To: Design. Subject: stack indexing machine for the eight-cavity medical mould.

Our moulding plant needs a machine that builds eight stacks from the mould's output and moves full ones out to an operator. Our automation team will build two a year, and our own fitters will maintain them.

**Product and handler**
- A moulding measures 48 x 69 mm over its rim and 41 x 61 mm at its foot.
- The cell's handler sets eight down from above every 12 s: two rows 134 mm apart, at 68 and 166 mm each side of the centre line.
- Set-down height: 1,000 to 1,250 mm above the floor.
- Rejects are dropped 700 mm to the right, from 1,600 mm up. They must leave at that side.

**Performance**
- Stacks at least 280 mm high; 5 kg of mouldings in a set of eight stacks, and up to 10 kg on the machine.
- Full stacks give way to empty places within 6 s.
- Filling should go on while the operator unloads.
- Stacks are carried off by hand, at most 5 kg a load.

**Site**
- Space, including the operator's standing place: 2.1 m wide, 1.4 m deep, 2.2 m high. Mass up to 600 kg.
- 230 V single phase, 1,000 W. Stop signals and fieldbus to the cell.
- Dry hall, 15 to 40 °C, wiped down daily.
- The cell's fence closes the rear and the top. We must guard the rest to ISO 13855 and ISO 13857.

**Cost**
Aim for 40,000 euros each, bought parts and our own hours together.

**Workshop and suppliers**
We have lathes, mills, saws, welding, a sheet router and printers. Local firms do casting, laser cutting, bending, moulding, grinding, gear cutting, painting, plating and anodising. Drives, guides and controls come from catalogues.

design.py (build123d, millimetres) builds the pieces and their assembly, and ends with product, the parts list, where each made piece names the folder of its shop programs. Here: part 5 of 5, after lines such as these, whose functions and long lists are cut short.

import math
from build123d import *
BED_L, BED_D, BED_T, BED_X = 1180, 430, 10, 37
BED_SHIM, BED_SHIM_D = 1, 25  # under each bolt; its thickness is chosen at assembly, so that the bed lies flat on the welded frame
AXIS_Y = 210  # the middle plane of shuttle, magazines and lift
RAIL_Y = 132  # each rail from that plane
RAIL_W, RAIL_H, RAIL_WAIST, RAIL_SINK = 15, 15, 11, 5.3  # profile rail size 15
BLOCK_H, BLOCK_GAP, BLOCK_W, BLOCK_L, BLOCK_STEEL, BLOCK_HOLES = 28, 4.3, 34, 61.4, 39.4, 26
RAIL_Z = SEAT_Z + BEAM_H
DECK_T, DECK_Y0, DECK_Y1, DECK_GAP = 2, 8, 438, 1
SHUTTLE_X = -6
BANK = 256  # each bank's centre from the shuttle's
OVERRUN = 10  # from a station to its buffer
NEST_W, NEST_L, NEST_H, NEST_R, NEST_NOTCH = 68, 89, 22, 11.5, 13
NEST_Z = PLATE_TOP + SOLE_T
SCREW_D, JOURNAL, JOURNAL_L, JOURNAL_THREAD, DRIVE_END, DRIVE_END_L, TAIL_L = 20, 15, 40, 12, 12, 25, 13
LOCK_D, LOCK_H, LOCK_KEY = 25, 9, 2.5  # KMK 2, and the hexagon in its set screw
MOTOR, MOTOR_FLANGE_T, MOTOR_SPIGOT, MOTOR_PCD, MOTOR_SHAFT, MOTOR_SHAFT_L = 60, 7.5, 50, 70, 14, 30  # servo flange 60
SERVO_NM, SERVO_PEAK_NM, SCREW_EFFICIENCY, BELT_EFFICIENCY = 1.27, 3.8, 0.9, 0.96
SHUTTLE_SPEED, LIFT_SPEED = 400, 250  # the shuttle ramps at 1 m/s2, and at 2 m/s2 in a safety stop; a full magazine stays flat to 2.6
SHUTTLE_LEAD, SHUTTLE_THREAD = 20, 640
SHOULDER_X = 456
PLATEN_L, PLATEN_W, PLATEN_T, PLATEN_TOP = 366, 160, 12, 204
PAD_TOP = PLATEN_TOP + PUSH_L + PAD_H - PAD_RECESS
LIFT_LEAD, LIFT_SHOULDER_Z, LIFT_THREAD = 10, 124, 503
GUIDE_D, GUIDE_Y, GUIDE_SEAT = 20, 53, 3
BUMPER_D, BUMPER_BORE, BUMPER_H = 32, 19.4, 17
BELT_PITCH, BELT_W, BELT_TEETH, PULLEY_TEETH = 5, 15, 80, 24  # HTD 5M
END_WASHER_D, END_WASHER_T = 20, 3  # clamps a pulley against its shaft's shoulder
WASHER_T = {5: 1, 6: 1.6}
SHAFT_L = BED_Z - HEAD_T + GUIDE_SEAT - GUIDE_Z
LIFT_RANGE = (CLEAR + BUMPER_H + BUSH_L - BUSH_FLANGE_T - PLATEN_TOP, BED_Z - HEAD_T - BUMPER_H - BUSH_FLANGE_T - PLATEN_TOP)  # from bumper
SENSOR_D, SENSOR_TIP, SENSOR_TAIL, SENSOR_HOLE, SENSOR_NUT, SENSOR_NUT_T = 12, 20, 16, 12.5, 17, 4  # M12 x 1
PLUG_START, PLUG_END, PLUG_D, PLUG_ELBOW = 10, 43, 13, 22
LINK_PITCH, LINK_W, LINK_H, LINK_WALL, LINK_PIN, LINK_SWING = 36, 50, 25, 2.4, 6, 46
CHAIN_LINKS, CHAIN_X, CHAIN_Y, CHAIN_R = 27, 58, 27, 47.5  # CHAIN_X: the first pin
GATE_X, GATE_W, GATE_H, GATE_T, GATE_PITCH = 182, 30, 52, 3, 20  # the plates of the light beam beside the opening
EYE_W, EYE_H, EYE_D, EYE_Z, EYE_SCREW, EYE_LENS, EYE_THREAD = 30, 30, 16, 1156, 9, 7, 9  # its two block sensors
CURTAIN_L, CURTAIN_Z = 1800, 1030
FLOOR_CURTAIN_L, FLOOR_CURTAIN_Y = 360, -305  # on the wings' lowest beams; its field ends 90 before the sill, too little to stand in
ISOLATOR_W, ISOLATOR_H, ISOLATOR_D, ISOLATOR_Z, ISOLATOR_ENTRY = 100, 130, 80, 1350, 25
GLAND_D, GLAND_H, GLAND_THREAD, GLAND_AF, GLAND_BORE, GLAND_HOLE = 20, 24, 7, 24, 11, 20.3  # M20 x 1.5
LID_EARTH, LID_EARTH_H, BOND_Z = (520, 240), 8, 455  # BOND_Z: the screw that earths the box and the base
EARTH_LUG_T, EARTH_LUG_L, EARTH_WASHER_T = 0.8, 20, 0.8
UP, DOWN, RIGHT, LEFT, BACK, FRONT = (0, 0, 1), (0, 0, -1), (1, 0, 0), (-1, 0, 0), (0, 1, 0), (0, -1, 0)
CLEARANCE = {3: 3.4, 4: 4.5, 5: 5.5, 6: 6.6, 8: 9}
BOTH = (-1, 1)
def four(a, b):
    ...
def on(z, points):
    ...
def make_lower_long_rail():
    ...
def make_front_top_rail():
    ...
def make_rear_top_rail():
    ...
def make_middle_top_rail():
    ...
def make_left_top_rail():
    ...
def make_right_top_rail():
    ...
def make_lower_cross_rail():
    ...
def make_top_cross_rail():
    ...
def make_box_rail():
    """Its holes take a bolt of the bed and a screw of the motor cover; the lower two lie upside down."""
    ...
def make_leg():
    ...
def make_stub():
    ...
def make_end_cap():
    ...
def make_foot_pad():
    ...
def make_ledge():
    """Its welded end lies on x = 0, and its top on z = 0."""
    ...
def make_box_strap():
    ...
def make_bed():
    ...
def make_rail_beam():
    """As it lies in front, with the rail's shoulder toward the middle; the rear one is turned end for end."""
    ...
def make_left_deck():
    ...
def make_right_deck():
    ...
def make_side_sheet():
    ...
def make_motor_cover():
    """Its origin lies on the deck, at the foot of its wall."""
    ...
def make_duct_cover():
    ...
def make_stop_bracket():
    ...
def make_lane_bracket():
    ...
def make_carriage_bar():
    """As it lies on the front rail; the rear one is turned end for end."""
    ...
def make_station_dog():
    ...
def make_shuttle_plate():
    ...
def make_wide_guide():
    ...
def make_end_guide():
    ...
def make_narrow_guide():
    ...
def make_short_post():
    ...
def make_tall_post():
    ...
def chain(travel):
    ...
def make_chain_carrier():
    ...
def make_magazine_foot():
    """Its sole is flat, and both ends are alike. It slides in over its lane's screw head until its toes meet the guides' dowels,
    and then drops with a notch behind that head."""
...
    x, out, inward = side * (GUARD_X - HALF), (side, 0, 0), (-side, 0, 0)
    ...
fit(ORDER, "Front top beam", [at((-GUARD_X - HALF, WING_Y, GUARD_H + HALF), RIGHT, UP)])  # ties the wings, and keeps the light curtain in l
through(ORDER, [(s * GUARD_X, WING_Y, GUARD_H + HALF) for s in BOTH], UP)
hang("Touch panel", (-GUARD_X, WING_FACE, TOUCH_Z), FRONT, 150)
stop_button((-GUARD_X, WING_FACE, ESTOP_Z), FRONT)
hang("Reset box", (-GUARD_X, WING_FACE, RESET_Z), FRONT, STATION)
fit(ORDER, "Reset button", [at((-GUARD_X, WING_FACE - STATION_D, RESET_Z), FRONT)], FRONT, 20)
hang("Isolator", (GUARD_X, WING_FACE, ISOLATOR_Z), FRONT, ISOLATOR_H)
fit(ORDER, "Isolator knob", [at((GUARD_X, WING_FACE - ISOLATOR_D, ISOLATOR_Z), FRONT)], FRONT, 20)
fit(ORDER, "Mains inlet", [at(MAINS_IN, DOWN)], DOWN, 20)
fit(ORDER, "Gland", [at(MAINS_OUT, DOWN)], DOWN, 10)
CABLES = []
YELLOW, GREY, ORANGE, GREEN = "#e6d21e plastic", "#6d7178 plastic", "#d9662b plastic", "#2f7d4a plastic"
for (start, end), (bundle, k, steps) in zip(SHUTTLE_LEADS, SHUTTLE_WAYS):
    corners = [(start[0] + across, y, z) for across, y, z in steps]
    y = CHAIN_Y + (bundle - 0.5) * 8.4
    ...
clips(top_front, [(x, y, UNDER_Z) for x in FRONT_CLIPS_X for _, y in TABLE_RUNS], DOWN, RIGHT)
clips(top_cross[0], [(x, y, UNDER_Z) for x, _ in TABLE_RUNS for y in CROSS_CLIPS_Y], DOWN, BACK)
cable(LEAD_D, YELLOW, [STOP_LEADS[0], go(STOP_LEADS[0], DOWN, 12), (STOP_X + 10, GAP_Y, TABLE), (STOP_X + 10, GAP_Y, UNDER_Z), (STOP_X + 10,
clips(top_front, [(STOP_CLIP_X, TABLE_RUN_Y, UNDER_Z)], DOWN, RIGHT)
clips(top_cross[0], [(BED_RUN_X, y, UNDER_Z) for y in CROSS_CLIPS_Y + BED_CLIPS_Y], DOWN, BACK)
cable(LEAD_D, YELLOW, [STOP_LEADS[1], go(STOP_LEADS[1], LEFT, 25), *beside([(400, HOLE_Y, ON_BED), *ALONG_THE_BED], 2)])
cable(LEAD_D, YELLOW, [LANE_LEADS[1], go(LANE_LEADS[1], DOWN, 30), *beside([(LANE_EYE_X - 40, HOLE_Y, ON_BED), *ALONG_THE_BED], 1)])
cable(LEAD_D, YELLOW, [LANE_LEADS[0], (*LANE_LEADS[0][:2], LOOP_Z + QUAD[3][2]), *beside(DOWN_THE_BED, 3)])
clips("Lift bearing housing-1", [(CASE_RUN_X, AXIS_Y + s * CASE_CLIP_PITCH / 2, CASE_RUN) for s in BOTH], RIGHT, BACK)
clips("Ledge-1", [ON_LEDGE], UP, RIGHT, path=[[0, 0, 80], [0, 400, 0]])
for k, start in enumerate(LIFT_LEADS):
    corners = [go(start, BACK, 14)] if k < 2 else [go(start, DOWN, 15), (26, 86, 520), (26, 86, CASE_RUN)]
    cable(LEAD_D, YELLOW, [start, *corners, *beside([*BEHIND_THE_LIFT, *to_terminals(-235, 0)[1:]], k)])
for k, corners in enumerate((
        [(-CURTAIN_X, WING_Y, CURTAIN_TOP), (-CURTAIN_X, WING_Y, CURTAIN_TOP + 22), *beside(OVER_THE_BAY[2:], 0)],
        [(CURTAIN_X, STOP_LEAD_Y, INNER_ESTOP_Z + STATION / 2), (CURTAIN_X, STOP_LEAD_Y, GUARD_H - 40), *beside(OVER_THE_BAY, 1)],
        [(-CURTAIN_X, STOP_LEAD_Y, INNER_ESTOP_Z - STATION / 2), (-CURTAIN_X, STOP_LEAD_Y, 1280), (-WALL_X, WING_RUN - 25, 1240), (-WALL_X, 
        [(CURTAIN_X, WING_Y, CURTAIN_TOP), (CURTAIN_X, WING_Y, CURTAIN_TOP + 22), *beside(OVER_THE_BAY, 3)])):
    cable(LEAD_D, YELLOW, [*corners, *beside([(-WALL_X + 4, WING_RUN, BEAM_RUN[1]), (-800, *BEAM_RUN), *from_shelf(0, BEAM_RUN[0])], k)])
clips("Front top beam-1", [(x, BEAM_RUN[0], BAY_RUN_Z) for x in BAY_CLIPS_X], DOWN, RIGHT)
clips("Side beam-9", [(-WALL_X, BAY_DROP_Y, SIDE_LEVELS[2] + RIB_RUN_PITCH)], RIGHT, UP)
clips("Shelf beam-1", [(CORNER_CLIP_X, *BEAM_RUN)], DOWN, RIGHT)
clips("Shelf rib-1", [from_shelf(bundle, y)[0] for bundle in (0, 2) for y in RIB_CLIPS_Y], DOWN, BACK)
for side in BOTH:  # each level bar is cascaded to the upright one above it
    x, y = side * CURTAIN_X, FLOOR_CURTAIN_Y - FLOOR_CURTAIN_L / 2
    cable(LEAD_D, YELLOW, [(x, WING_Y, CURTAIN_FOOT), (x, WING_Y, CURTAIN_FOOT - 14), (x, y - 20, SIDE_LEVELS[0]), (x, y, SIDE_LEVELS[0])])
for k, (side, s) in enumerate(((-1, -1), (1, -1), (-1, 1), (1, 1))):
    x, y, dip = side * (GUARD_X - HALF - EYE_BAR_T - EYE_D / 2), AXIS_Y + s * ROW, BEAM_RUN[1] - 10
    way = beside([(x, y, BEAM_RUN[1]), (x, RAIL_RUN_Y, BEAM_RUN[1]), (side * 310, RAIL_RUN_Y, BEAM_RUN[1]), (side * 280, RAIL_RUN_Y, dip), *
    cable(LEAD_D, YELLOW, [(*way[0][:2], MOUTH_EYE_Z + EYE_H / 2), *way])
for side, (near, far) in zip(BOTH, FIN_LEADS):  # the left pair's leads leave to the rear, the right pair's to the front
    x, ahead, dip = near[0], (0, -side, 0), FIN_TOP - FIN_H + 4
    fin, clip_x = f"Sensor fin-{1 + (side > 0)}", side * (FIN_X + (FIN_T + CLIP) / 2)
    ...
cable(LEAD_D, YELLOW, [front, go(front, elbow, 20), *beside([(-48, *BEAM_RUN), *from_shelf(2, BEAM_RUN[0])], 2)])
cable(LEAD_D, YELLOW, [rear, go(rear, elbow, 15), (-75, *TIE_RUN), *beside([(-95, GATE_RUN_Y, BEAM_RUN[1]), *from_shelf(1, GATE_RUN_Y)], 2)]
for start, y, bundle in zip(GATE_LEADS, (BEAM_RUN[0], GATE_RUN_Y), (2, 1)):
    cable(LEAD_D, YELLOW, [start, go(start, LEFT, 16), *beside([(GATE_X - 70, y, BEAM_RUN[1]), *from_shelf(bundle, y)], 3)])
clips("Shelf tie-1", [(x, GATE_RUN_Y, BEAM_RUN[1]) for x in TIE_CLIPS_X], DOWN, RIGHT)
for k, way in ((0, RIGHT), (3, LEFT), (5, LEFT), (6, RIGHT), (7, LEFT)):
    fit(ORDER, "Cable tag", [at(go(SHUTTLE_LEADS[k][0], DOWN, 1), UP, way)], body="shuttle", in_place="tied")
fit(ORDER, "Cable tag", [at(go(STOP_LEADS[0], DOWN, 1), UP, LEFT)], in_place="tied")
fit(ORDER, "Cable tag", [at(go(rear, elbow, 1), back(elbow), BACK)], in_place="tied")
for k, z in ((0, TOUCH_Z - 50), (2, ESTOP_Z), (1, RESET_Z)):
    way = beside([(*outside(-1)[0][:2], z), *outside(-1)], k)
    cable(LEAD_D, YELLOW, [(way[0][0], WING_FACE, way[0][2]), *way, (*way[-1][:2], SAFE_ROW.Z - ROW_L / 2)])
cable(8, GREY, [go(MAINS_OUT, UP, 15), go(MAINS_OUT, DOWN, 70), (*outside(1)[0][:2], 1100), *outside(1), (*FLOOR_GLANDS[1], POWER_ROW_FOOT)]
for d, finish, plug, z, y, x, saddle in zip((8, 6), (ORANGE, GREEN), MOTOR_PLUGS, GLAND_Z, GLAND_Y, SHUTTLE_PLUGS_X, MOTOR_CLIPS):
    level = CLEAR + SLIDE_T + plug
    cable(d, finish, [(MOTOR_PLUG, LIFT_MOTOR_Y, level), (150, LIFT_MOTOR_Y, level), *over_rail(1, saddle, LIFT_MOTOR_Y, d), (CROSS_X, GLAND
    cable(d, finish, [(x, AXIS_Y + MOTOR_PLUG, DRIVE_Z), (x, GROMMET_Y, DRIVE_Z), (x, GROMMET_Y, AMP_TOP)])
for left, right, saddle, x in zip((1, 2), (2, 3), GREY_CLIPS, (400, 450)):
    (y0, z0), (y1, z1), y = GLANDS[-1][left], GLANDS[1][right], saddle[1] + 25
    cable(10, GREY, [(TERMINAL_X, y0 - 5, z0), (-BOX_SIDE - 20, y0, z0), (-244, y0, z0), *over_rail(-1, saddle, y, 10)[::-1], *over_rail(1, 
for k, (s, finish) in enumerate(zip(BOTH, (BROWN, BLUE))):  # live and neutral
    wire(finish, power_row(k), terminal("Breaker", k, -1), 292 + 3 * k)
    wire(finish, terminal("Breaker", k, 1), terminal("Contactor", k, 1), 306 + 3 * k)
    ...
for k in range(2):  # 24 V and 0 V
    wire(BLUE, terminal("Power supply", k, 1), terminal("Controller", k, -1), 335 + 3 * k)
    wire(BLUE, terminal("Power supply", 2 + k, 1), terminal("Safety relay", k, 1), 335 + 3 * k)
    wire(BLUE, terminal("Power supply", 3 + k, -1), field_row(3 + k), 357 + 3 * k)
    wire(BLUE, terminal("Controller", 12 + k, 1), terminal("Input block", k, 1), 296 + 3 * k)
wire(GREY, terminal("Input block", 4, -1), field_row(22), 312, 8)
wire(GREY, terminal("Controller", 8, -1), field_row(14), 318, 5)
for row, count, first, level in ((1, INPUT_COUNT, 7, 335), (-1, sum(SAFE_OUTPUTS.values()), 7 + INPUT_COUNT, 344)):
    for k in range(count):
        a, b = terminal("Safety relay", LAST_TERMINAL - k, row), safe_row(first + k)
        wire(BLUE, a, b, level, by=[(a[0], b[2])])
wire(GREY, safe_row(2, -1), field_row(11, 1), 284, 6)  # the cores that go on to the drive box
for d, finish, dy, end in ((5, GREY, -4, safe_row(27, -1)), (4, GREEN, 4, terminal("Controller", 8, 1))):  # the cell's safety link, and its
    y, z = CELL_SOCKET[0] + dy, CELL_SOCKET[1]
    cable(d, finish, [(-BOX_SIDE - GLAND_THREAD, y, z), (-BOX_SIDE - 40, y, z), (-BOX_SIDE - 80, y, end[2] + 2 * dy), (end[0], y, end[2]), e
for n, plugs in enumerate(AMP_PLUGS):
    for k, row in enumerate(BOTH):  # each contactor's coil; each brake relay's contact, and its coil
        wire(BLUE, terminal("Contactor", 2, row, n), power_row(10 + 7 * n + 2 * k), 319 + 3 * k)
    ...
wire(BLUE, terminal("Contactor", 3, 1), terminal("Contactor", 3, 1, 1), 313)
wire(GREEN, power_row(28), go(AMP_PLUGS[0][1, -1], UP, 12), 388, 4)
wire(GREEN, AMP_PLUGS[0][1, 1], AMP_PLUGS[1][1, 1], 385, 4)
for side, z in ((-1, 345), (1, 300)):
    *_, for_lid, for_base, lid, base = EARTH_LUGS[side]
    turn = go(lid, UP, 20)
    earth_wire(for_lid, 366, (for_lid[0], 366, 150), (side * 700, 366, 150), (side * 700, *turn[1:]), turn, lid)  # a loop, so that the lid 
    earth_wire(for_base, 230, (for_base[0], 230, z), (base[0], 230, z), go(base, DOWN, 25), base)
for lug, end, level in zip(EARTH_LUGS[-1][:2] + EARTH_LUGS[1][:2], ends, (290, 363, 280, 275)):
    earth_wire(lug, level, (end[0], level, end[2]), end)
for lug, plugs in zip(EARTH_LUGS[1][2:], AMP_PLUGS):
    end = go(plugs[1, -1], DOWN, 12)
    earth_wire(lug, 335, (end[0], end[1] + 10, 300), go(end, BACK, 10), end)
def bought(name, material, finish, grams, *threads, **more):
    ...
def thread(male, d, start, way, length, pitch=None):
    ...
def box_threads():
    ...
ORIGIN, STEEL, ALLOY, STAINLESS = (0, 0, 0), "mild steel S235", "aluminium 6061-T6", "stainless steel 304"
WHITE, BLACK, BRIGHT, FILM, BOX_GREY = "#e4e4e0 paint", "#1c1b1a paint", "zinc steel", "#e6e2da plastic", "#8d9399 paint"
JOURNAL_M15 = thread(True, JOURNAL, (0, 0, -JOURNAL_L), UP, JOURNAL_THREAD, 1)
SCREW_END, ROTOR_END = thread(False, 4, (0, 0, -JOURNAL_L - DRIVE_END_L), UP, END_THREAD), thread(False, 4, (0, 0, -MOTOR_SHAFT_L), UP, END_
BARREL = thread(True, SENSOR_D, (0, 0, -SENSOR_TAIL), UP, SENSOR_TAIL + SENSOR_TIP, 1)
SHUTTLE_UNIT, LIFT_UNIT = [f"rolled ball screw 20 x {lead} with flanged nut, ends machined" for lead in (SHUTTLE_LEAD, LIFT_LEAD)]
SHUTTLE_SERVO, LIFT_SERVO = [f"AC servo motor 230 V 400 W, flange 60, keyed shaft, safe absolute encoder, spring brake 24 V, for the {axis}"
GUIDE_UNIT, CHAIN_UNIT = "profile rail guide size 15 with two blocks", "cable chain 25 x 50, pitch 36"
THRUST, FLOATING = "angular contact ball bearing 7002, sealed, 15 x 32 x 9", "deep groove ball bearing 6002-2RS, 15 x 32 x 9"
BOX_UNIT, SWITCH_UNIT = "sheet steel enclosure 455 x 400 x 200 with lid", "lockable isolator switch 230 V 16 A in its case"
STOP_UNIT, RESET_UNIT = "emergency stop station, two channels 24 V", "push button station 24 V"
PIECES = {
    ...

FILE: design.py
    "Grommet": bought("rubber grommet for a 16 hole", "rubber EPDM", "black rubber", 1),
    "Bed grommet": bought("rubber grommet for a 16 hole in 10 plate", "rubber EPDM", "black rubber", 2),
    "Rail": bought(GUIDE_UNIT, "bearing steel 100Cr6", "steel", 1700),
    "Rail block": bought(GUIDE_UNIT, "bearing steel 100Cr6", "blackened steel", 180, *[thread(False, 4, p, DOWN, 5) for p in on(BLOCK_H, four(BLOCK_HOLES / 2, BLOCK_HOLES / 2))]),
    "Shuttle screw": bought(SHUTTLE_UNIT, "hardened shaft steel", "steel", 1520, JOURNAL_M15, SCREW_END),
    "Shuttle nut": bought(SHUTTLE_UNIT, "bearing steel 100Cr6", "steel", 330),
    "Lift screw": bought(LIFT_UNIT, "hardened shaft steel", "steel", 1230, JOURNAL_M15, SCREW_END),
    "Lift nut": bought(LIFT_UNIT, "bearing steel 100Cr6", "steel", 330),
    "Thrust bearing outer ring": bought(THRUST, "bearing steel 100Cr6", "steel", 18),
    "Thrust bearing inner ring": bought(THRUST, "bearing steel 100Cr6", "steel", 14),
    "Floating bearing outer ring": bought(FLOATING, "bearing steel 100Cr6", "steel", 17),
    "Floating bearing inner ring": bought(FLOATING, "bearing steel 100Cr6", "steel", 14),
    "Lock nut": bought("slotted lock nut KMK 2, M15 x 1, with locking insert", "steel C45", "blackened steel", 18, thread(False, JOURNAL, ORIGIN, UP, LOCK_H, 1)),
    "Circlip": bought("external circlip DIN 471 15 x 1", "spring steel", "blackened steel", 0.7, flexible=True),
    "Shuttle motor": bought(SHUTTLE_SERVO, "aluminium A380", "black paint", 1300),
    "Shuttle rotor": bought(SHUTTLE_SERVO, "steel C45", "steel", 450, ROTOR_END),
    "Lift motor": bought(LIFT_SERVO, "aluminium A380", "black paint", 1300),
    "Lift rotor": bought(LIFT_SERVO, "steel C45", "steel", 450, ROTOR_END),
    "Coupling": bought("jaw coupling 30 x 35 with clamp hubs, keyed bores 12 and 14", ALLOY, "aluminium", 50),
    "Screw pulley": bought("timing pulley HTD 5M, 24 teeth, keyed bore 12", ALLOY, "aluminium", 62),
    "Motor pulley": bought("timing pulley HTD 5M, 24 teeth, keyed bore 14", ALLOY, "aluminium", 59),
    "Belt": bought(f"timing belt HTD {BELT_TEETH * BELT_PITCH}-5M-{BELT_W}", "rubber CR", "black rubber", 23),
    "Guide shaft": bought("hardened and ground linear shaft 20 h6, both ends tapped M8", "hardened shaft steel", "steel", 1330, thread(False, 8, ORIGIN, UP, 22), thread(False, 8, (0, 0, SHAFT_L), DOWN, 22)),
    "Ball bush": bought("flanged linear ball bush 20, long, with wipers", "bearing steel 100Cr6", "blackened steel", 260),
    "Chain link": bought(CHAIN_UNIT, "PA6-GF30", "black plastic", 14),
    "Chain fixed end": bought(CHAIN_UNIT, "PA6-GF30", "black plastic", 12),
    "Chain moving end": bought(CHAIN_UNIT, "PA6-GF30", "black plastic", 12),
    "Beam sensor": bought("through-beam light sensor M12, 24 V", "brass C360", "chrome", 18, BARREL),
    "Proximity sensor": bought("inductive proximity sensor M12, flush, range 4 mm, 24 V", "brass C360", "chrome", 18, BARREL),
    "Block sensor": bought("through-beam light sensor, block 30 x 30 x 16, 24 V", "ABS", YELLOW, 20, *[thread(False, 3, (s * GATE_PITCH / 2, EYE_SCREW, 0), DOWN, EYE_THREAD) for s in BOTH]),
    "Lane sensor": bought("diffuse light sensor M12 with background suppression, range 50 mm, 24 V", "brass C360", "chrome", 18, BARREL),
    "Laser sensor": bought("through-beam laser sensor, class 1, block 30 x 30 x 16, 24 V", "ABS", YELLOW, 20),
    "Sensor nut": bought("panel nut M12 x 1", "brass C360", "chrome", 4, thread(False, SENSOR_D, ORIGIN, UP, SENSOR_NUT_T, 1)),
    "Sensor plug": bought("keyed M12 angle plug, moulded on its lead", "PA6", YELLOW, 14, thread(False, SENSOR_D, (0, 0, -PLUG_START), DOWN, SENSOR_TAIL - PLUG_START, 1)),
    "Cable clip": bought("self-adhesive cable tie saddle with tie", "PA6", "black plastic", 1),
    "Screwed clip": bought("screw-down cable tie saddle with tie", "PA6", "black plastic", 1),
    "Cable tag": bought("cable marker tag with tie", "PA6", "white plastic", 1),
    "Cell socket": bought("keyed panel socket 24 V, 19 poles, M20 neck", "brass C360", "chrome", 45, thread(True, GLAND_D, ORIGIN, DOWN, GLAND_THREAD, 1.5)),
    "Control box": bought(BOX_UNIT, "steel DC01", BOX_GREY, 6300, *box_threads()),
    "Drive box": bought(BOX_UNIT, "steel DC01", BOX_GREY, 6300, *box_threads()),
    "Control box lid": bought(BOX_UNIT, "steel DC01", BOX_GREY, 2400, thread(False, 5, LID_STUDS[-1], BACK, LID_EARTH_H)),
    "Drive box lid": bought(BOX_UNIT, "steel DC01", BOX_GREY, 2400, thread(False, 5, LID_STUDS[1], BACK, LID_EARTH_H)),
    "Earth lug": bought("ring terminal M5 for 1.5 mm2", "copper", "tin", 1),
    "Serrated lock washer": bought("serrated lock washer DIN 6798 M5", "spring steel", BRIGHT, 0.3),
    "Gland": bought("brass cable gland M20 x 1.5", "brass C360", "chrome", 42, thread(True, GLAND_D, ORIGIN, DOWN, GLAND_THREAD, 1.5)),
    "Gland nut": bought("gland lock nut M20 x 1.5", "brass C360", "chrome", 5, thread(False, GLAND_D, ORIGIN, UP, 3, 1.5)),
    "Mounting rail": bought("mounting rail 35 x 7.5", "galvanised steel DX51D", BRIGHT, 75),
    "Terminal row": bought("row of 30 three-level terminal blocks", "PA6 V0", "grey plastic", 480),
    "Controller": bought("programmable controller 24 V 12 W with fieldbus", "PC-ABS V0", "dark grey plastic", 450),
    "Input block": bought("input module 24 V, 32 channels", "PC-ABS V0", "dark grey plastic", 220),
    "Power supply": bought("rail power supply 230 V to 24 V 5 A, fused", ALLOY, "aluminium", 620),
    "Safety relay": bought("configurable safety relay 24 V, 12 safe inputs, 12 safe outputs", "PA6 V0", "yellow plastic", 420),
    "Breaker": bought("circuit breaker 230 V 10 A, two poles", "PA6 V0", "light grey plastic", 230),
    "Contactor": bought("contactor 230 V 12 A with mirror contact, coil 24 V", "PA6 V0", "light grey plastic", 340),
    "Brake relay": bought("relay 24 V 6 A in its socket", "PA6 V0", "light grey plastic", 60),
    "Servo drive": bought("servo drive 230 V 400 W, 2.8 A rated, 8.4 A peak, with safe stop, safe torque off and safe speed", "PC-ABS V0", "dark grey plastic", 900),
    "Isolator knob": bought(SWITCH_UNIT, "PA6 V0", "red plastic", 45, thread(True, GLAND_D, ORIGIN, DOWN, 12, 1.5)),
    "Isolator": bought(SWITCH_UNIT, "PC", "light grey plastic", 380, thread(False, GLAND_D, (0, 0, ISOLATOR_D), DOWN, 13, 1.5), *[thread(False, GLAND_D, p, BACK, 15, 1.5) for p in ISOLATOR_ENTRIES]),
    "Mains inlet": bought("keyed mains inlet 230 V 16 A, three poles", "PA6 V0", "blue plastic", 35, thread(True, GLAND_D, ORIGIN, DOWN, 14, 1.5)),
    "Light curtain": bought(f"safety light curtain {CURTAIN_L}, resolution 14, 24 V, sender or receiver", "aluminium 6063-T6", "yellow paint", 1650),
    "Floor curtain": bought(f"cascaded safety light curtain {FLOOR_CURTAIN_L}, resolution 30, 24 V, sender or receiver", "aluminium 6063-T6", "yellow paint", 360),
    "Touch panel": bought("touch panel 7 inch, 24 V 8 W, in its case", "PC-ABS V0", "dark grey plastic", 1100),
    "Emergency stop box": bought(STOP_UNIT, "PC", "yellow plastic", 170),
    "Emergency stop button": bought(STOP_UNIT, "PC", "red plastic", 25),
    "Reset box": bought(RESET_UNIT, "PC", "light grey plastic", 150),
    "Reset button": bought(RESET_UNIT, "PC", "blue plastic", 15),
}


# ================================================================ motion
def pin_angles(travel):
    """How far each of the chain's working pins has turned, with the shuttle moved so far."""
    angles = chain(travel)[1]
    return {f"chain pin {k + 1}": round(angles[k] - angles[k - 1] - ANGLES[k] + ANGLES[k - 1], 3) for k in range(FIRST, LAST)}


def shuttle_move(start, end):
    count = math.ceil(abs(end - start) / (LINK_PITCH / 2))
    places = [start + (end - start) * (k + 1) / count for k in range(count)]
    return [{"move": {"shuttle": round(s, 3), **pin_angles(s)}, "seconds": round(abs(end - start) / count / SHUTTLE_SPEED, 3), "steady": True} for s in places]


def stacking():
    """The rods rise to the mouths, sink as the mouldings arrive, and withdraw."""
    return [{"move": {"lift": z}, "seconds": seconds} for z, seconds in ((LIFT_RANGE[1] - 10, 1.5), (LIFT_RANGE[1] - 35, 0.3), (LIFT_RANGE[1] - 60, 0.3), (0, 1.3))]


def thrust(newton_metres, lead):
    return round(2000 * math.pi * newton_metres * SCREW_EFFICIENCY / lead)


def joint(name, kind, on_body, point, axis, **more):
    return {"name": name, "type": kind, "on": on_body, "moves": name, "at": list(point), "axis": list(axis), **more}


def every(piece, shape):
    return [place * shape for place in PLACES[piece]]


if __name__ == "__main__":
    assembly = Compound(children=[
        *every("Lower long rail", make_lower_long_rail()),  # Lower long rail
        *every("Lower cross rail", make_lower_cross_rail()),  # Lower cross rail
        *every("Box rail", make_box_rail()),  # Box rail
        *every("Stub", make_stub()),  # Stub
        *every("Foot pad", make_foot_pad()),  # Foot pad
        *every("Leg", make_leg()),  # Leg
        *every("Front top rail", make_front_top_rail()),  # Front top rail
        *every("Rear top rail", make_rear_top_rail()),  # Rear top rail
        *every("Left top rail", make_left_top_rail()),  # Left top rail
        *every("Right top rail", make_right_top_rail()),  # Right top rail
        *every("Middle top rail", make_middle_top_rail()),  # Middle top rail
        *every("Top cross rail", make_top_cross_rail()),  # Top cross rail
        *every("Box strap", make_box_strap()),  # Box strap
        *every("End cap", make_end_cap()),  # End cap
        *every("Ledge", make_ledge()),  # Ledge
        *every("Bed shim", make_ring(CLEARANCE[6], BED_SHIM_D, BED_SHIM)),  # Bed shim
        *every("Bed", make_bed()),  # Bed
        *every("Rail beam", make_rail_beam()),  # Rail beam
        *every("Lift screw", make_ball_screw(LIFT_THREAD)),  # Lift screw
        *every("Lift nut", make_ball_nut()),  # Lift nut
        *every("Platen", make_platen()),  # Platen
        *every("Ball bush", make_ball_bush()),  # Ball bush
        *every("Flag", make_flag()),  # Flag
        *every("Lifting lug", make_lifting_lug()),  # Lifting lug
        *every("Lift bearing housing", make_lift_bearing_housing()),  # Lift bearing housing
        *every("Thrust bearing outer ring", make_outer_ring()),  # Thrust bearing outer ring
        *every("Thrust bearing inner ring", make_inner_ring()),  # Thrust bearing inner ring
        *every("Bearing cover", make_bearing_cover()),  # Bearing cover
        *every("Spacer", make_spacer()),  # Spacer
        *every("Lock nut", make_lock_nut()),  # Lock nut
        *every("Screw pulley", make_pulley(DRIVE_END)),  # Screw pulley
        *every("Screw key", make_key(DRIVE_END)),  # Screw key
        *every("Motor key", make_key(MOTOR_SHAFT)),  # Motor key
        *every("Shaft end washer", make_ring(CLEARANCE[4], END_WASHER_D, END_WASHER_T)),  # Shaft end washer
        *every("Guide shaft", make_guide_shaft()),  # Guide shaft
        *every("Bumper", make_ring(BUMPER_BORE, BUMPER_D, BUMPER_H)),  # Bumper
        *every("Foot bar", make_foot_bar()),  # Foot bar
        *every("Floating bearing outer ring", make_outer_ring()),  # Floating bearing outer ring
        *every("Floating bearing inner ring", make_inner_ring()),  # Floating bearing inner ring
        *every("Circlip", make_circlip()),  # Circlip
        *every("Head bar", make_head_bar()),  # Head bar
        *every("Motor plate", make_motor_plate()),  # Motor plate
        *every("Lift motor", make_servo()),  # Lift motor
        *every("Lift rotor", make_servo_rotor()),  # Lift rotor
        *every("Motor pulley", make_pulley(MOTOR_SHAFT)),  # Motor pulley
        *every("Belt", make_belt()),  # Belt
        *every("Belt guard", make_belt_guard()),  # Belt guard
        *every("Steady bracket", make_steady_bracket()),  # Steady bracket
        *every("Sensor mast", make_sensor_mast()),  # Sensor mast
        *every("Proximity sensor", make_sensor()),  # Proximity sensor
        *every("Sensor nut", make_nut(SENSOR_D, SENSOR_NUT, SENSOR_NUT_T)),  # Sensor nut
        *every("Sensor plug", make_sensor_plug()),  # Sensor plug
        *every("Levelling foot", make_levelling_foot()),  # Levelling foot
        *every("Nut M16", make_nut(16, 24, 14.8)),  # Nut M16
        *every("Push rod", make_push_rod()),  # Push rod
        *every("Pad", make_pad()),  # Pad
        *every("Rail", make_rail()),  # Rail
        *every("Rail block", make_rail_block()),  # Rail block
        *every("Shuttle screw", make_ball_screw(SHUTTLE_THREAD)),  # Shuttle screw
        *every("Shuttle nut", make_ball_nut()),  # Shuttle nut
        *every("Nut housing", make_nut_housing()),  # Nut housing
        *every("Bearing block", make_bearing_block()),  # Bearing block
        *every("Buffer", make_buffer()),  # Buffer
        *every("Support block", make_support_block()),  # Support block
        *every("Coupling", make_coupling()),  # Coupling
        *every("Motor mount", make_motor_mount()),  # Motor mount
        *every("Shuttle motor", make_servo()),  # Shuttle motor
        *every("Shuttle rotor", make_servo_rotor()),  # Shuttle rotor
        *every("Left deck", make_left_deck()),  # Left deck
        *every("Right deck", make_right_deck()),  # Right deck
        *every("Weld nut", make_nut(6, 11, 5)),  # Weld nut
        *every("Grommet", make_grommet(DECK_T)),  # Grommet
        *every("Bed grommet", make_grommet(BED_T)),  # Bed grommet
        *every("Motor cover", make_motor_cover()),  # Motor cover
        *every("Duct cover", make_duct_cover()),  # Duct cover
        *every("Stop bracket", make_stop_bracket()),  # Stop bracket
        *every("Lane bracket", make_lane_bracket()),  # Lane bracket
        *every("Lane sensor", make_sensor()),  # Lane sensor
        *every("Carriage bar", make_carriage_bar()),  # Carriage bar
        *every("Station dog", make_station_dog()),  # Station dog
        *every("Nut shim", make_nut_shim()),  # Nut shim
        *every("Shuttle plate", make_shuttle_plate()),  # Shuttle plate
        *every("Narrow guide", make_narrow_guide()),  # Narrow guide
        *every("Wide guide", make_wide_guide()),  # Wide guide
        *every("End guide", make_end_guide()),  # End guide
        *every("Short post", make_short_post()),  # Short post
        *every("Beam sensor", make_sensor()),  # Beam sensor
        *every("Tall post", make_tall_post()),  # Tall post
        *every("Cable clip", make_cable_clip()),  # Cable clip
        *every("Screwed clip", make_screwed_clip()),  # Screwed clip
        *every("Cable tag", make_cable_tag()),  # Cable tag
        *every("Chain fixed end", chain_end(True)),  # Chain fixed end
        *every("Chain carrier", make_chain_carrier()),  # Chain carrier
        *every("Chain moving end", chain_end(False)),  # Chain moving end
        *every("Chain link", make_chain_link()),  # Chain link
        *every("Control box", make_enclosure(-1)),  # Control box
        *every("Gland", make_gland()),  # Gland
        *every("Gland nut", make_nut(GLAND_D, GLAND_AF, 3)),  # Gland nut
        *every("Cell socket", make_cell_socket()),  # Cell socket
        *every("Control mounting plate", make_control_mounting_plate()),  # Control mounting plate
        *every("Mounting rail", make_din_rail()),  # Mounting rail
        *every("Terminal row", make_module("Terminal row")),  # Terminal row
        *every("Controller", make_module("Controller")),  # Controller
        *every("Input block", make_module("Input block")),  # Input block
        *every("Power supply", make_module("Power supply")),  # Power supply
        *every("Safety relay", make_module("Safety relay")),  # Safety relay
        *every("Control box lid", make_enclosure_lid(-1)),  # Control box lid
        *every("Side sheet", make_side_sheet()),  # Side sheet
        *every("Drive box", make_enclosure(1)),  # Drive box
        *every("Drive mounting plate", make_drive_mounting_plate()),  # Drive mounting plate
        *every("Breaker", make_module("Breaker")),  # Breaker
        *every("Contactor", make_module("Contactor")),  # Contactor
        *every("Brake relay", make_module("Brake relay")),  # Brake relay
        *every("Drive box lid", make_enclosure_lid(1)),  # Drive box lid
        *every("Servo drive", make_servo_drive()),  # Servo drive
        *every("Serrated lock washer", make_ring(5.3, 10, EARTH_WASHER_T)),  # Serrated lock washer
        *every("Earth lug", make_earth_lug()),  # Earth lug
        *every("Isolator knob", make_isolator()),  # Isolator knob
        *every("Isolator", make_isolator_case()),  # Isolator
        *every("Mains inlet", make_inlet()),  # Mains inlet
        *every("Corner post", make_corner_post()),  # Corner post
        *every("Guard foot", make_guard_foot()),  # Guard foot
        *every("Nut M8", make_nut(8, 13, 6.8)),  # Nut M8
        *every("Floor bracket", make_floor_bracket()),  # Floor bracket
        *every("Floor skirt", make_floor_skirt()),  # Floor skirt
        *every("Side beam", make_side_beam()),  # Side beam
        *every("Side panel", make_side_panel()),  # Side panel
        *every("Side gasket", make_gasket("side")),  # Side gasket
        *every("Chute panel", make_chute_panel()),  # Chute panel
        *every("Hammer nut", make_hammer_nut()),  # Hammer nut
        *every("Gusset", make_gusset()),  # Gusset
        *every("Front beam", make_front_beam()),  # Front beam
        *every("Bay post", make_bay_post()),  # Bay post
        *every("Bay beam", make_bay_beam()),  # Bay beam
        *every("Kick board", make_kick_board()),  # Kick board
        *every("Strip board", make_strip_board()),  # Strip board
        *every("Grey board", make_grey_board()),  # Grey board
        *every("Wall post", make_wall_post()),  # Wall post
        *every("Hung post", make_hung_post()),  # Hung post
        *every("Joining plate", make_joining_plate()),  # Joining plate
        *every("Bay panel", make_bay_panel()),  # Bay panel
        *every("Wide panel", make_wide_panel()),  # Wide panel
        *every("Narrow panel", make_narrow_panel()),  # Narrow panel
        *every("Rear top beam", make_rear_top_beam()),  # Rear top beam
        *every("Bay gasket", make_gasket("bay")),  # Bay gasket
        *every("Wide gasket", make_gasket("wide")),  # Wide gasket
        *every("Narrow gasket", make_gasket("narrow")),  # Narrow gasket
        *every("Front top beam", make_front_top_beam()),  # Front top beam
        *every("Magazine foot", make_magazine_foot()),  # Magazine foot
        *every("Dowel", make_dowel()),  # Dowel
        *every("Top ring", make_top_ring()),  # Top ring
        *every("Magazine rod", make_magazine_rod()),  # Magazine rod
        *every("Nest", make_nest()),  # Nest
        *every("Shelf beam", make_shelf_beam()),  # Shelf beam
        *every("Shelf rib", make_shelf_rib()),  # Shelf rib
        *every("Shelf tie", make_shelf_tie()),  # Shelf tie
        *every("Hanger plate", make_hanger_plate()),  # Hanger plate
        *every("Sensor fin", make_sensor_fin()),  # Sensor fin
        *every("Sensor tab", make_sensor_tab()),  # Sensor tab
        *every("Sensor plate", make_sensor_plate()),  # Sensor plate
        *every("Block sensor", make_block_sensor(3, EYE_THREAD)),  # Block sensor
        *every("Sensor bar", make_sensor_bar()),  # Sensor bar
        *every("Laser sensor", make_block_sensor(CLEARANCE[3], EYE_D)),  # Laser sensor
        *every("Shelf rail", make_shelf_rail()),  # Shelf rail
        *every("Washer M6", make_ring(6.4, 12, WASHER_T[6])),  # Washer M6
        *every("Washer M5", make_ring(5.3, 10, WASHER_T[5])),  # Washer M5
        *every("Large washer M6", make_ring(6.4, 18, WASHER_T[6])),  # Large washer M6
        *every("Shelf panel", make_shelf_panel()),  # Shelf panel
        *every("Reject chute", make_reject_chute()),  # Reject chute
        *every("Chute stay", make_chute_stay()),  # Chute stay
        *every("Reject tunnel", make_reject_tunnel()),  # Reject tunnel
        *every("Nut M5", make_nut(5, 8, 4.7)),  # Nut M5
        *every("Long slot strip", make_slot_strip(STRIPS["Long slot strip"])),  # Long slot strip
        *every("Short slot strip", make_slot_strip(STRIPS["Short slot strip"])),  # Short slot strip
        *every("Half slot strip", make_slot_strip(STRIPS["Half slot strip"])),  # Half slot strip
        *every("Wing panel", make_wing_panel()),  # Wing panel
        *every("Wing gasket", make_gasket("wing")),  # Wing gasket
        *every("Wing plate", make_wing_plate()),  # Wing plate
        *every("Wing tie", make_wing_tie()),  # Wing tie
        *every("Light curtain", make_light_curtain(CURTAIN_L)),  # Light curtain
        *every("Floor curtain", make_light_curtain(FLOOR_CURTAIN_L)),  # Floor curtain
        *every("Touch panel", make_touch_panel()),  # Touch panel
        *every("Emergency stop box", make_button_box()),  # Emergency stop box
        *every("Emergency stop button", make_stop_button()),  # Emergency stop button
        *every("Reset box", make_button_box()),  # Reset box
        *every("Reset button", make_reset_button()),  # Reset button
        *every("Button screw M3x6", make_screw("Button", 3, 6)),  # Button screw M3x6
        *every("Button screw M3x8", make_screw("Button", 3, 8)),  # Button screw M3x8
        *every("Button screw M3x10", make_screw("Button", 3, 10)),  # Button screw M3x10
        *every("Button screw M4x8", make_screw("Button", 4, 8)),  # Button screw M4x8
        *every("Button screw M4x10", make_screw("Button", 4, 10)),  # Button screw M4x10
        *every("Button screw M4x12", make_screw("Button", 4, 12)),  # Button screw M4x12
        *every("Button screw M5x6", make_screw("Button", 5, 6)),  # Button screw M5x6
        *every("Button screw M5x8", make_screw("Button", 5, 8)),  # Button screw M5x8
        *every("Button screw M5x10", make_screw("Button", 5, 10)),  # Button screw M5x10
        *every("Button screw M5x12", make_screw("Button", 5, 12)),  # Button screw M5x12
        *every("Button screw M5x16", make_screw("Button", 5, 16)),  # Button screw M5x16
        *every("Button screw M6x8", make_screw("Button", 6, 8)),  # Button screw M6x8
        *every("Button screw M6x10", make_screw("Button", 6, 10)),  # Button screw M6x10
        *every("Button screw M6x12", make_screw("Button", 6, 12)),  # Button screw M6x12
        *every("Button screw M6x20", make_screw("Button", 6, 20)),  # Button screw M6x20
        *every("Button screw M6x30", make_screw("Button", 6, 30)),  # Button screw M6x30
        *every("Button screw M8x20", make_screw("Button", 8, 20)),  # Button screw M8x20
        *every("Button screw M8x40", make_screw("Button", 8, 40)),  # Button screw M8x40
        *every("Button screw M8x70", make_screw("Button", 8, 70)),  # Button screw M8x70
        *every("Cap screw M3x12", make_screw("Cap", 3, 12)),  # Cap screw M3x12
        *every("Cap screw M3x16", make_screw("Cap", 3, 16)),  # Cap screw M3x16
        *every("Cap screw M3x20", make_screw("Cap", 3, 20)),  # Cap screw M3x20
        *every("Cap screw M4x16", make_screw("Cap", 4, 16)),  # Cap screw M4x16
        *every("Cap screw M4x20", make_screw("Cap", 4, 20)),  # Cap screw M4x20
        *every("Cap screw M5x12", make_screw("Cap", 5, 12)),  # Cap screw M5x12
        *every("Cap screw M5x16", make_screw("Cap", 5, 16)),  # Cap screw M5x16
        *every("Cap screw M5x20", make_screw("Cap", 5, 20)),  # Cap screw M5x20
        *every("Cap screw M6x12", make_screw("Cap", 6, 12)),  # Cap screw M6x12
        *every("Cap screw M6x16", make_screw("Cap", 6, 16)),  # Cap screw M6x16
        *every("Cap screw M6x20", make_screw("Cap", 6, 20)),  # Cap screw M6x20
        *every("Cap screw M6x25", make_screw("Cap", 6, 25)),  # Cap screw M6x25
        *every("Cap screw M6x30", make_screw("Cap", 6, 30)),  # Cap screw M6x30
        *every("Cap screw M8x25", make_screw("Cap", 8, 25)),  # Cap screw M8x25
        *every("Cap screw M8x30", make_screw("Cap", 8, 30)),  # Cap screw M8x30
        *every("Countersunk screw M4x20", make_screw("Countersunk", 4, 20)),  # Countersunk screw M4x20
        *every("Countersunk screw M5x20", make_screw("Countersunk", 5, 20)),  # Countersunk screw M5x20
        *every("Countersunk screw M5x25", make_screw("Countersunk", 5, 25)),  # Countersunk screw M5x25
        *every("Countersunk screw M6x20", make_screw("Countersunk", 6, 20)),  # Countersunk screw M6x20
        *every("Set screw M6x8", make_screw("Set", 6, 8)),  # Set screw M6x8
        *every("Set screw M8x25", make_screw("Set", 8, 25)),  # Set screw M8x25
    ])

    product = {
        "name": "Stack indexing machine",
        "yearly": 2,
        "pieces": PIECES,
        "bodies": BODIES,
        "joins": JOINS,
        "joints": [
            joint("shuttle", "slide", "frame", (SHUTTLE_X, AXIS_Y - RAIL_Y, RAIL_Z + RAIL_H), RIGHT, range=[STATIONS[0] - OVERRUN, STATIONS[1] + OVERRUN]),
            joint("shuttle screw", "hinge", "frame", on_screw(SHOULDER_X), RIGHT),
            joint("lift", "slide", "frame", (0, AXIS_Y - GUIDE_Y, PLATEN_TOP), UP, range=list(LIFT_RANGE), after={"shuttle": STATIONS[0]}),
            joint("lift screw", "hinge", "frame", LIFT_SHOULDER, UP),
            joint("lift rotor", "hinge", "frame", LIFT_MOTOR, UP),
            *[joint(body, "slide", "shuttle", point, UP, range=[0, PAD_TOP + LIFT_RANGE[1] - NEST_Z], lifts_off=True) for body, _, point, *_ in NESTS],
            *[{**joint(f"chain pin {k + 1}", "hinge", LINK_BODIES[k - 1], (PINS[k][0], CHAIN_Y, PINS[k][1]), FRONT, limp=True), "moves": LINK_BODIES[k],
               "range": [round(ANGLES[k - 1] - ANGLES[k] + a, 3) for a in (-0.5 * (k > FIRST), LINK_SWING)]} for k in range(FIRST, LAST)],
        ],
        "stops": [
            {"joint": "shuttle", "at": STATIONS[0] - OVERRUN, "between": ["Nut housing-1", "Buffer-2"]},
            {"joint": "shuttle", "at": STATIONS[1] + OVERRUN, "between": ["Nut housing-1", "Buffer-1"]},
            {"joint": "lift", "at": LIFT_RANGE[0], "between": ["Ball bush-1", "Bumper-1"]},
            {"joint": "lift", "at": LIFT_RANGE[1], "between": ["Ball bush-1", "Bumper-3"]},
        ],
        "loops": [{"between": [LINK_BODIES[LAST - 1], "shuttle"], "at": [PINS[LAST][0], CHAIN_Y, PINS[LAST][1]], "axis": list(FRONT)}],
        "couples": [
            {"follows": "shuttle screw", "drive": "shuttle", "ratio": -360 / SHUTTLE_LEAD, "between": ["Shuttle screw-1", "Shuttle nut-1"], "unit": True},
            {"follows": "lift screw", "drive": "lift", "ratio": -360 / LIFT_LEAD, "between": ["Lift screw-1", "Lift nut-1"], "unit": True},
            {"follows": "lift rotor", "drive": "lift screw", "between": ["Motor pulley-1", "Screw pulley-1"], "belt": "Belt-1"},
        ],
        "followers": [{"joint": body, "between": [nest, pad], "toward": -1} for body, nest, _, _, pad in NESTS],
        "drives": [
            {"joint": "shuttle", "by": ["Shuttle motor-1", "Shuttle rotor-1"], "rated": thrust(SERVO_NM, SHUTTLE_LEAD), "peak": thrust(SERVO_PEAK_NM, SHUTTLE_LEAD), "speed": SHUTTLE_SPEED, "brake": True},
            {"joint": "lift", "by": ["Lift motor-1", "Lift rotor-1"], "rated": round(BELT_EFFICIENCY * thrust(SERVO_NM, LIFT_LEAD)), "peak": round(BELT_EFFICIENCY * thrust(SERVO_PEAK_NM, LIFT_LEAD)),
             "speed": LIFT_SPEED, "brake": True},
        ],
        "tools": [{"on": "Platen-1", "at": [0, AXIS_Y, PAD_TOP], "payload_kg": 5}, {"on": "Shuttle plate-1", "at": [SHUTTLE_X + BANK, AXIS_Y, NEST_Z + NEST_H], "payload_kg": 10}],

        # Mains, 230 V 10 A: inlet and isolator on the right wing, a grey cable to the drive box, breaker, two contactors in series, both servo drives (2.8 A rated, 8.4 A peak each).
        # Earth: by that cable to the drive box's plate, and by the lower grey cable to the control box's; from the plates to drives, power supply, lids, boxes and base; to the motors by their orange cables.
        # 24 V 5 A: the power supply, fed from the breaker by the lower grey cable, for controller, inputs, safety relay, the drives' logic, contactor coils, both brakes, sensors and touch panel.
        # Shuttle motor: the right drive, by an orange power cable and a green encoder cable through the deck's grommets. Lift motor: the left drive, likewise.
        # Brakes: each drive's brake output works a brake relay of its own, which passes 24 V to the brake by two more cores of the orange cable. The shuttle's is closed at both stations.
        # Twenty beam sensors, two lane sensors and five proximity sensors: a yellow lead each, through a gland to the first terminal row, and on to the inputs.
        # The shuttle starts only with the rods down and both laser beams clear; a bank is filled only if the lane sensors counted four magazines, and is full with 30 of the nests' stroke left, so that its stacks sink below the mouths.
        # Light curtains, three stop buttons and the reset button: yellow leads to the second terminal row and the safety relay, whose outputs reach the drive box by the upper grey cable, with the fieldbus.
        # A broken curtain: both drives ramp down within 0.2 s, and then have their torque off and their brakes closed; two safe outputs also take the 24 V from the lift's brake relay; the mains stay on.
        # Any motion needs both curtains clear, and then the reset button, which is out of reach from inside; the filling goes on where it stopped.
        # A stop button: both drives ramp down, then both contactors drop, each on its own output; their mirror contacts are read back before a restart.
        # The cell's socket: two channels each for the stop in both directions and for "bay occupied", which keeps the cell's robot out of the operator's reach; and the fieldbus, for bank in place, lift ready and bank full.
        "cables": CABLES,
        "order": ORDER,
        "show": shuttle_move(0, STATIONS[0]) + stacking() + shuttle_move(*STATIONS) + stacking(),
        "spec": {"grams": 531000, "volts": 230, "watts": 1000},
    }
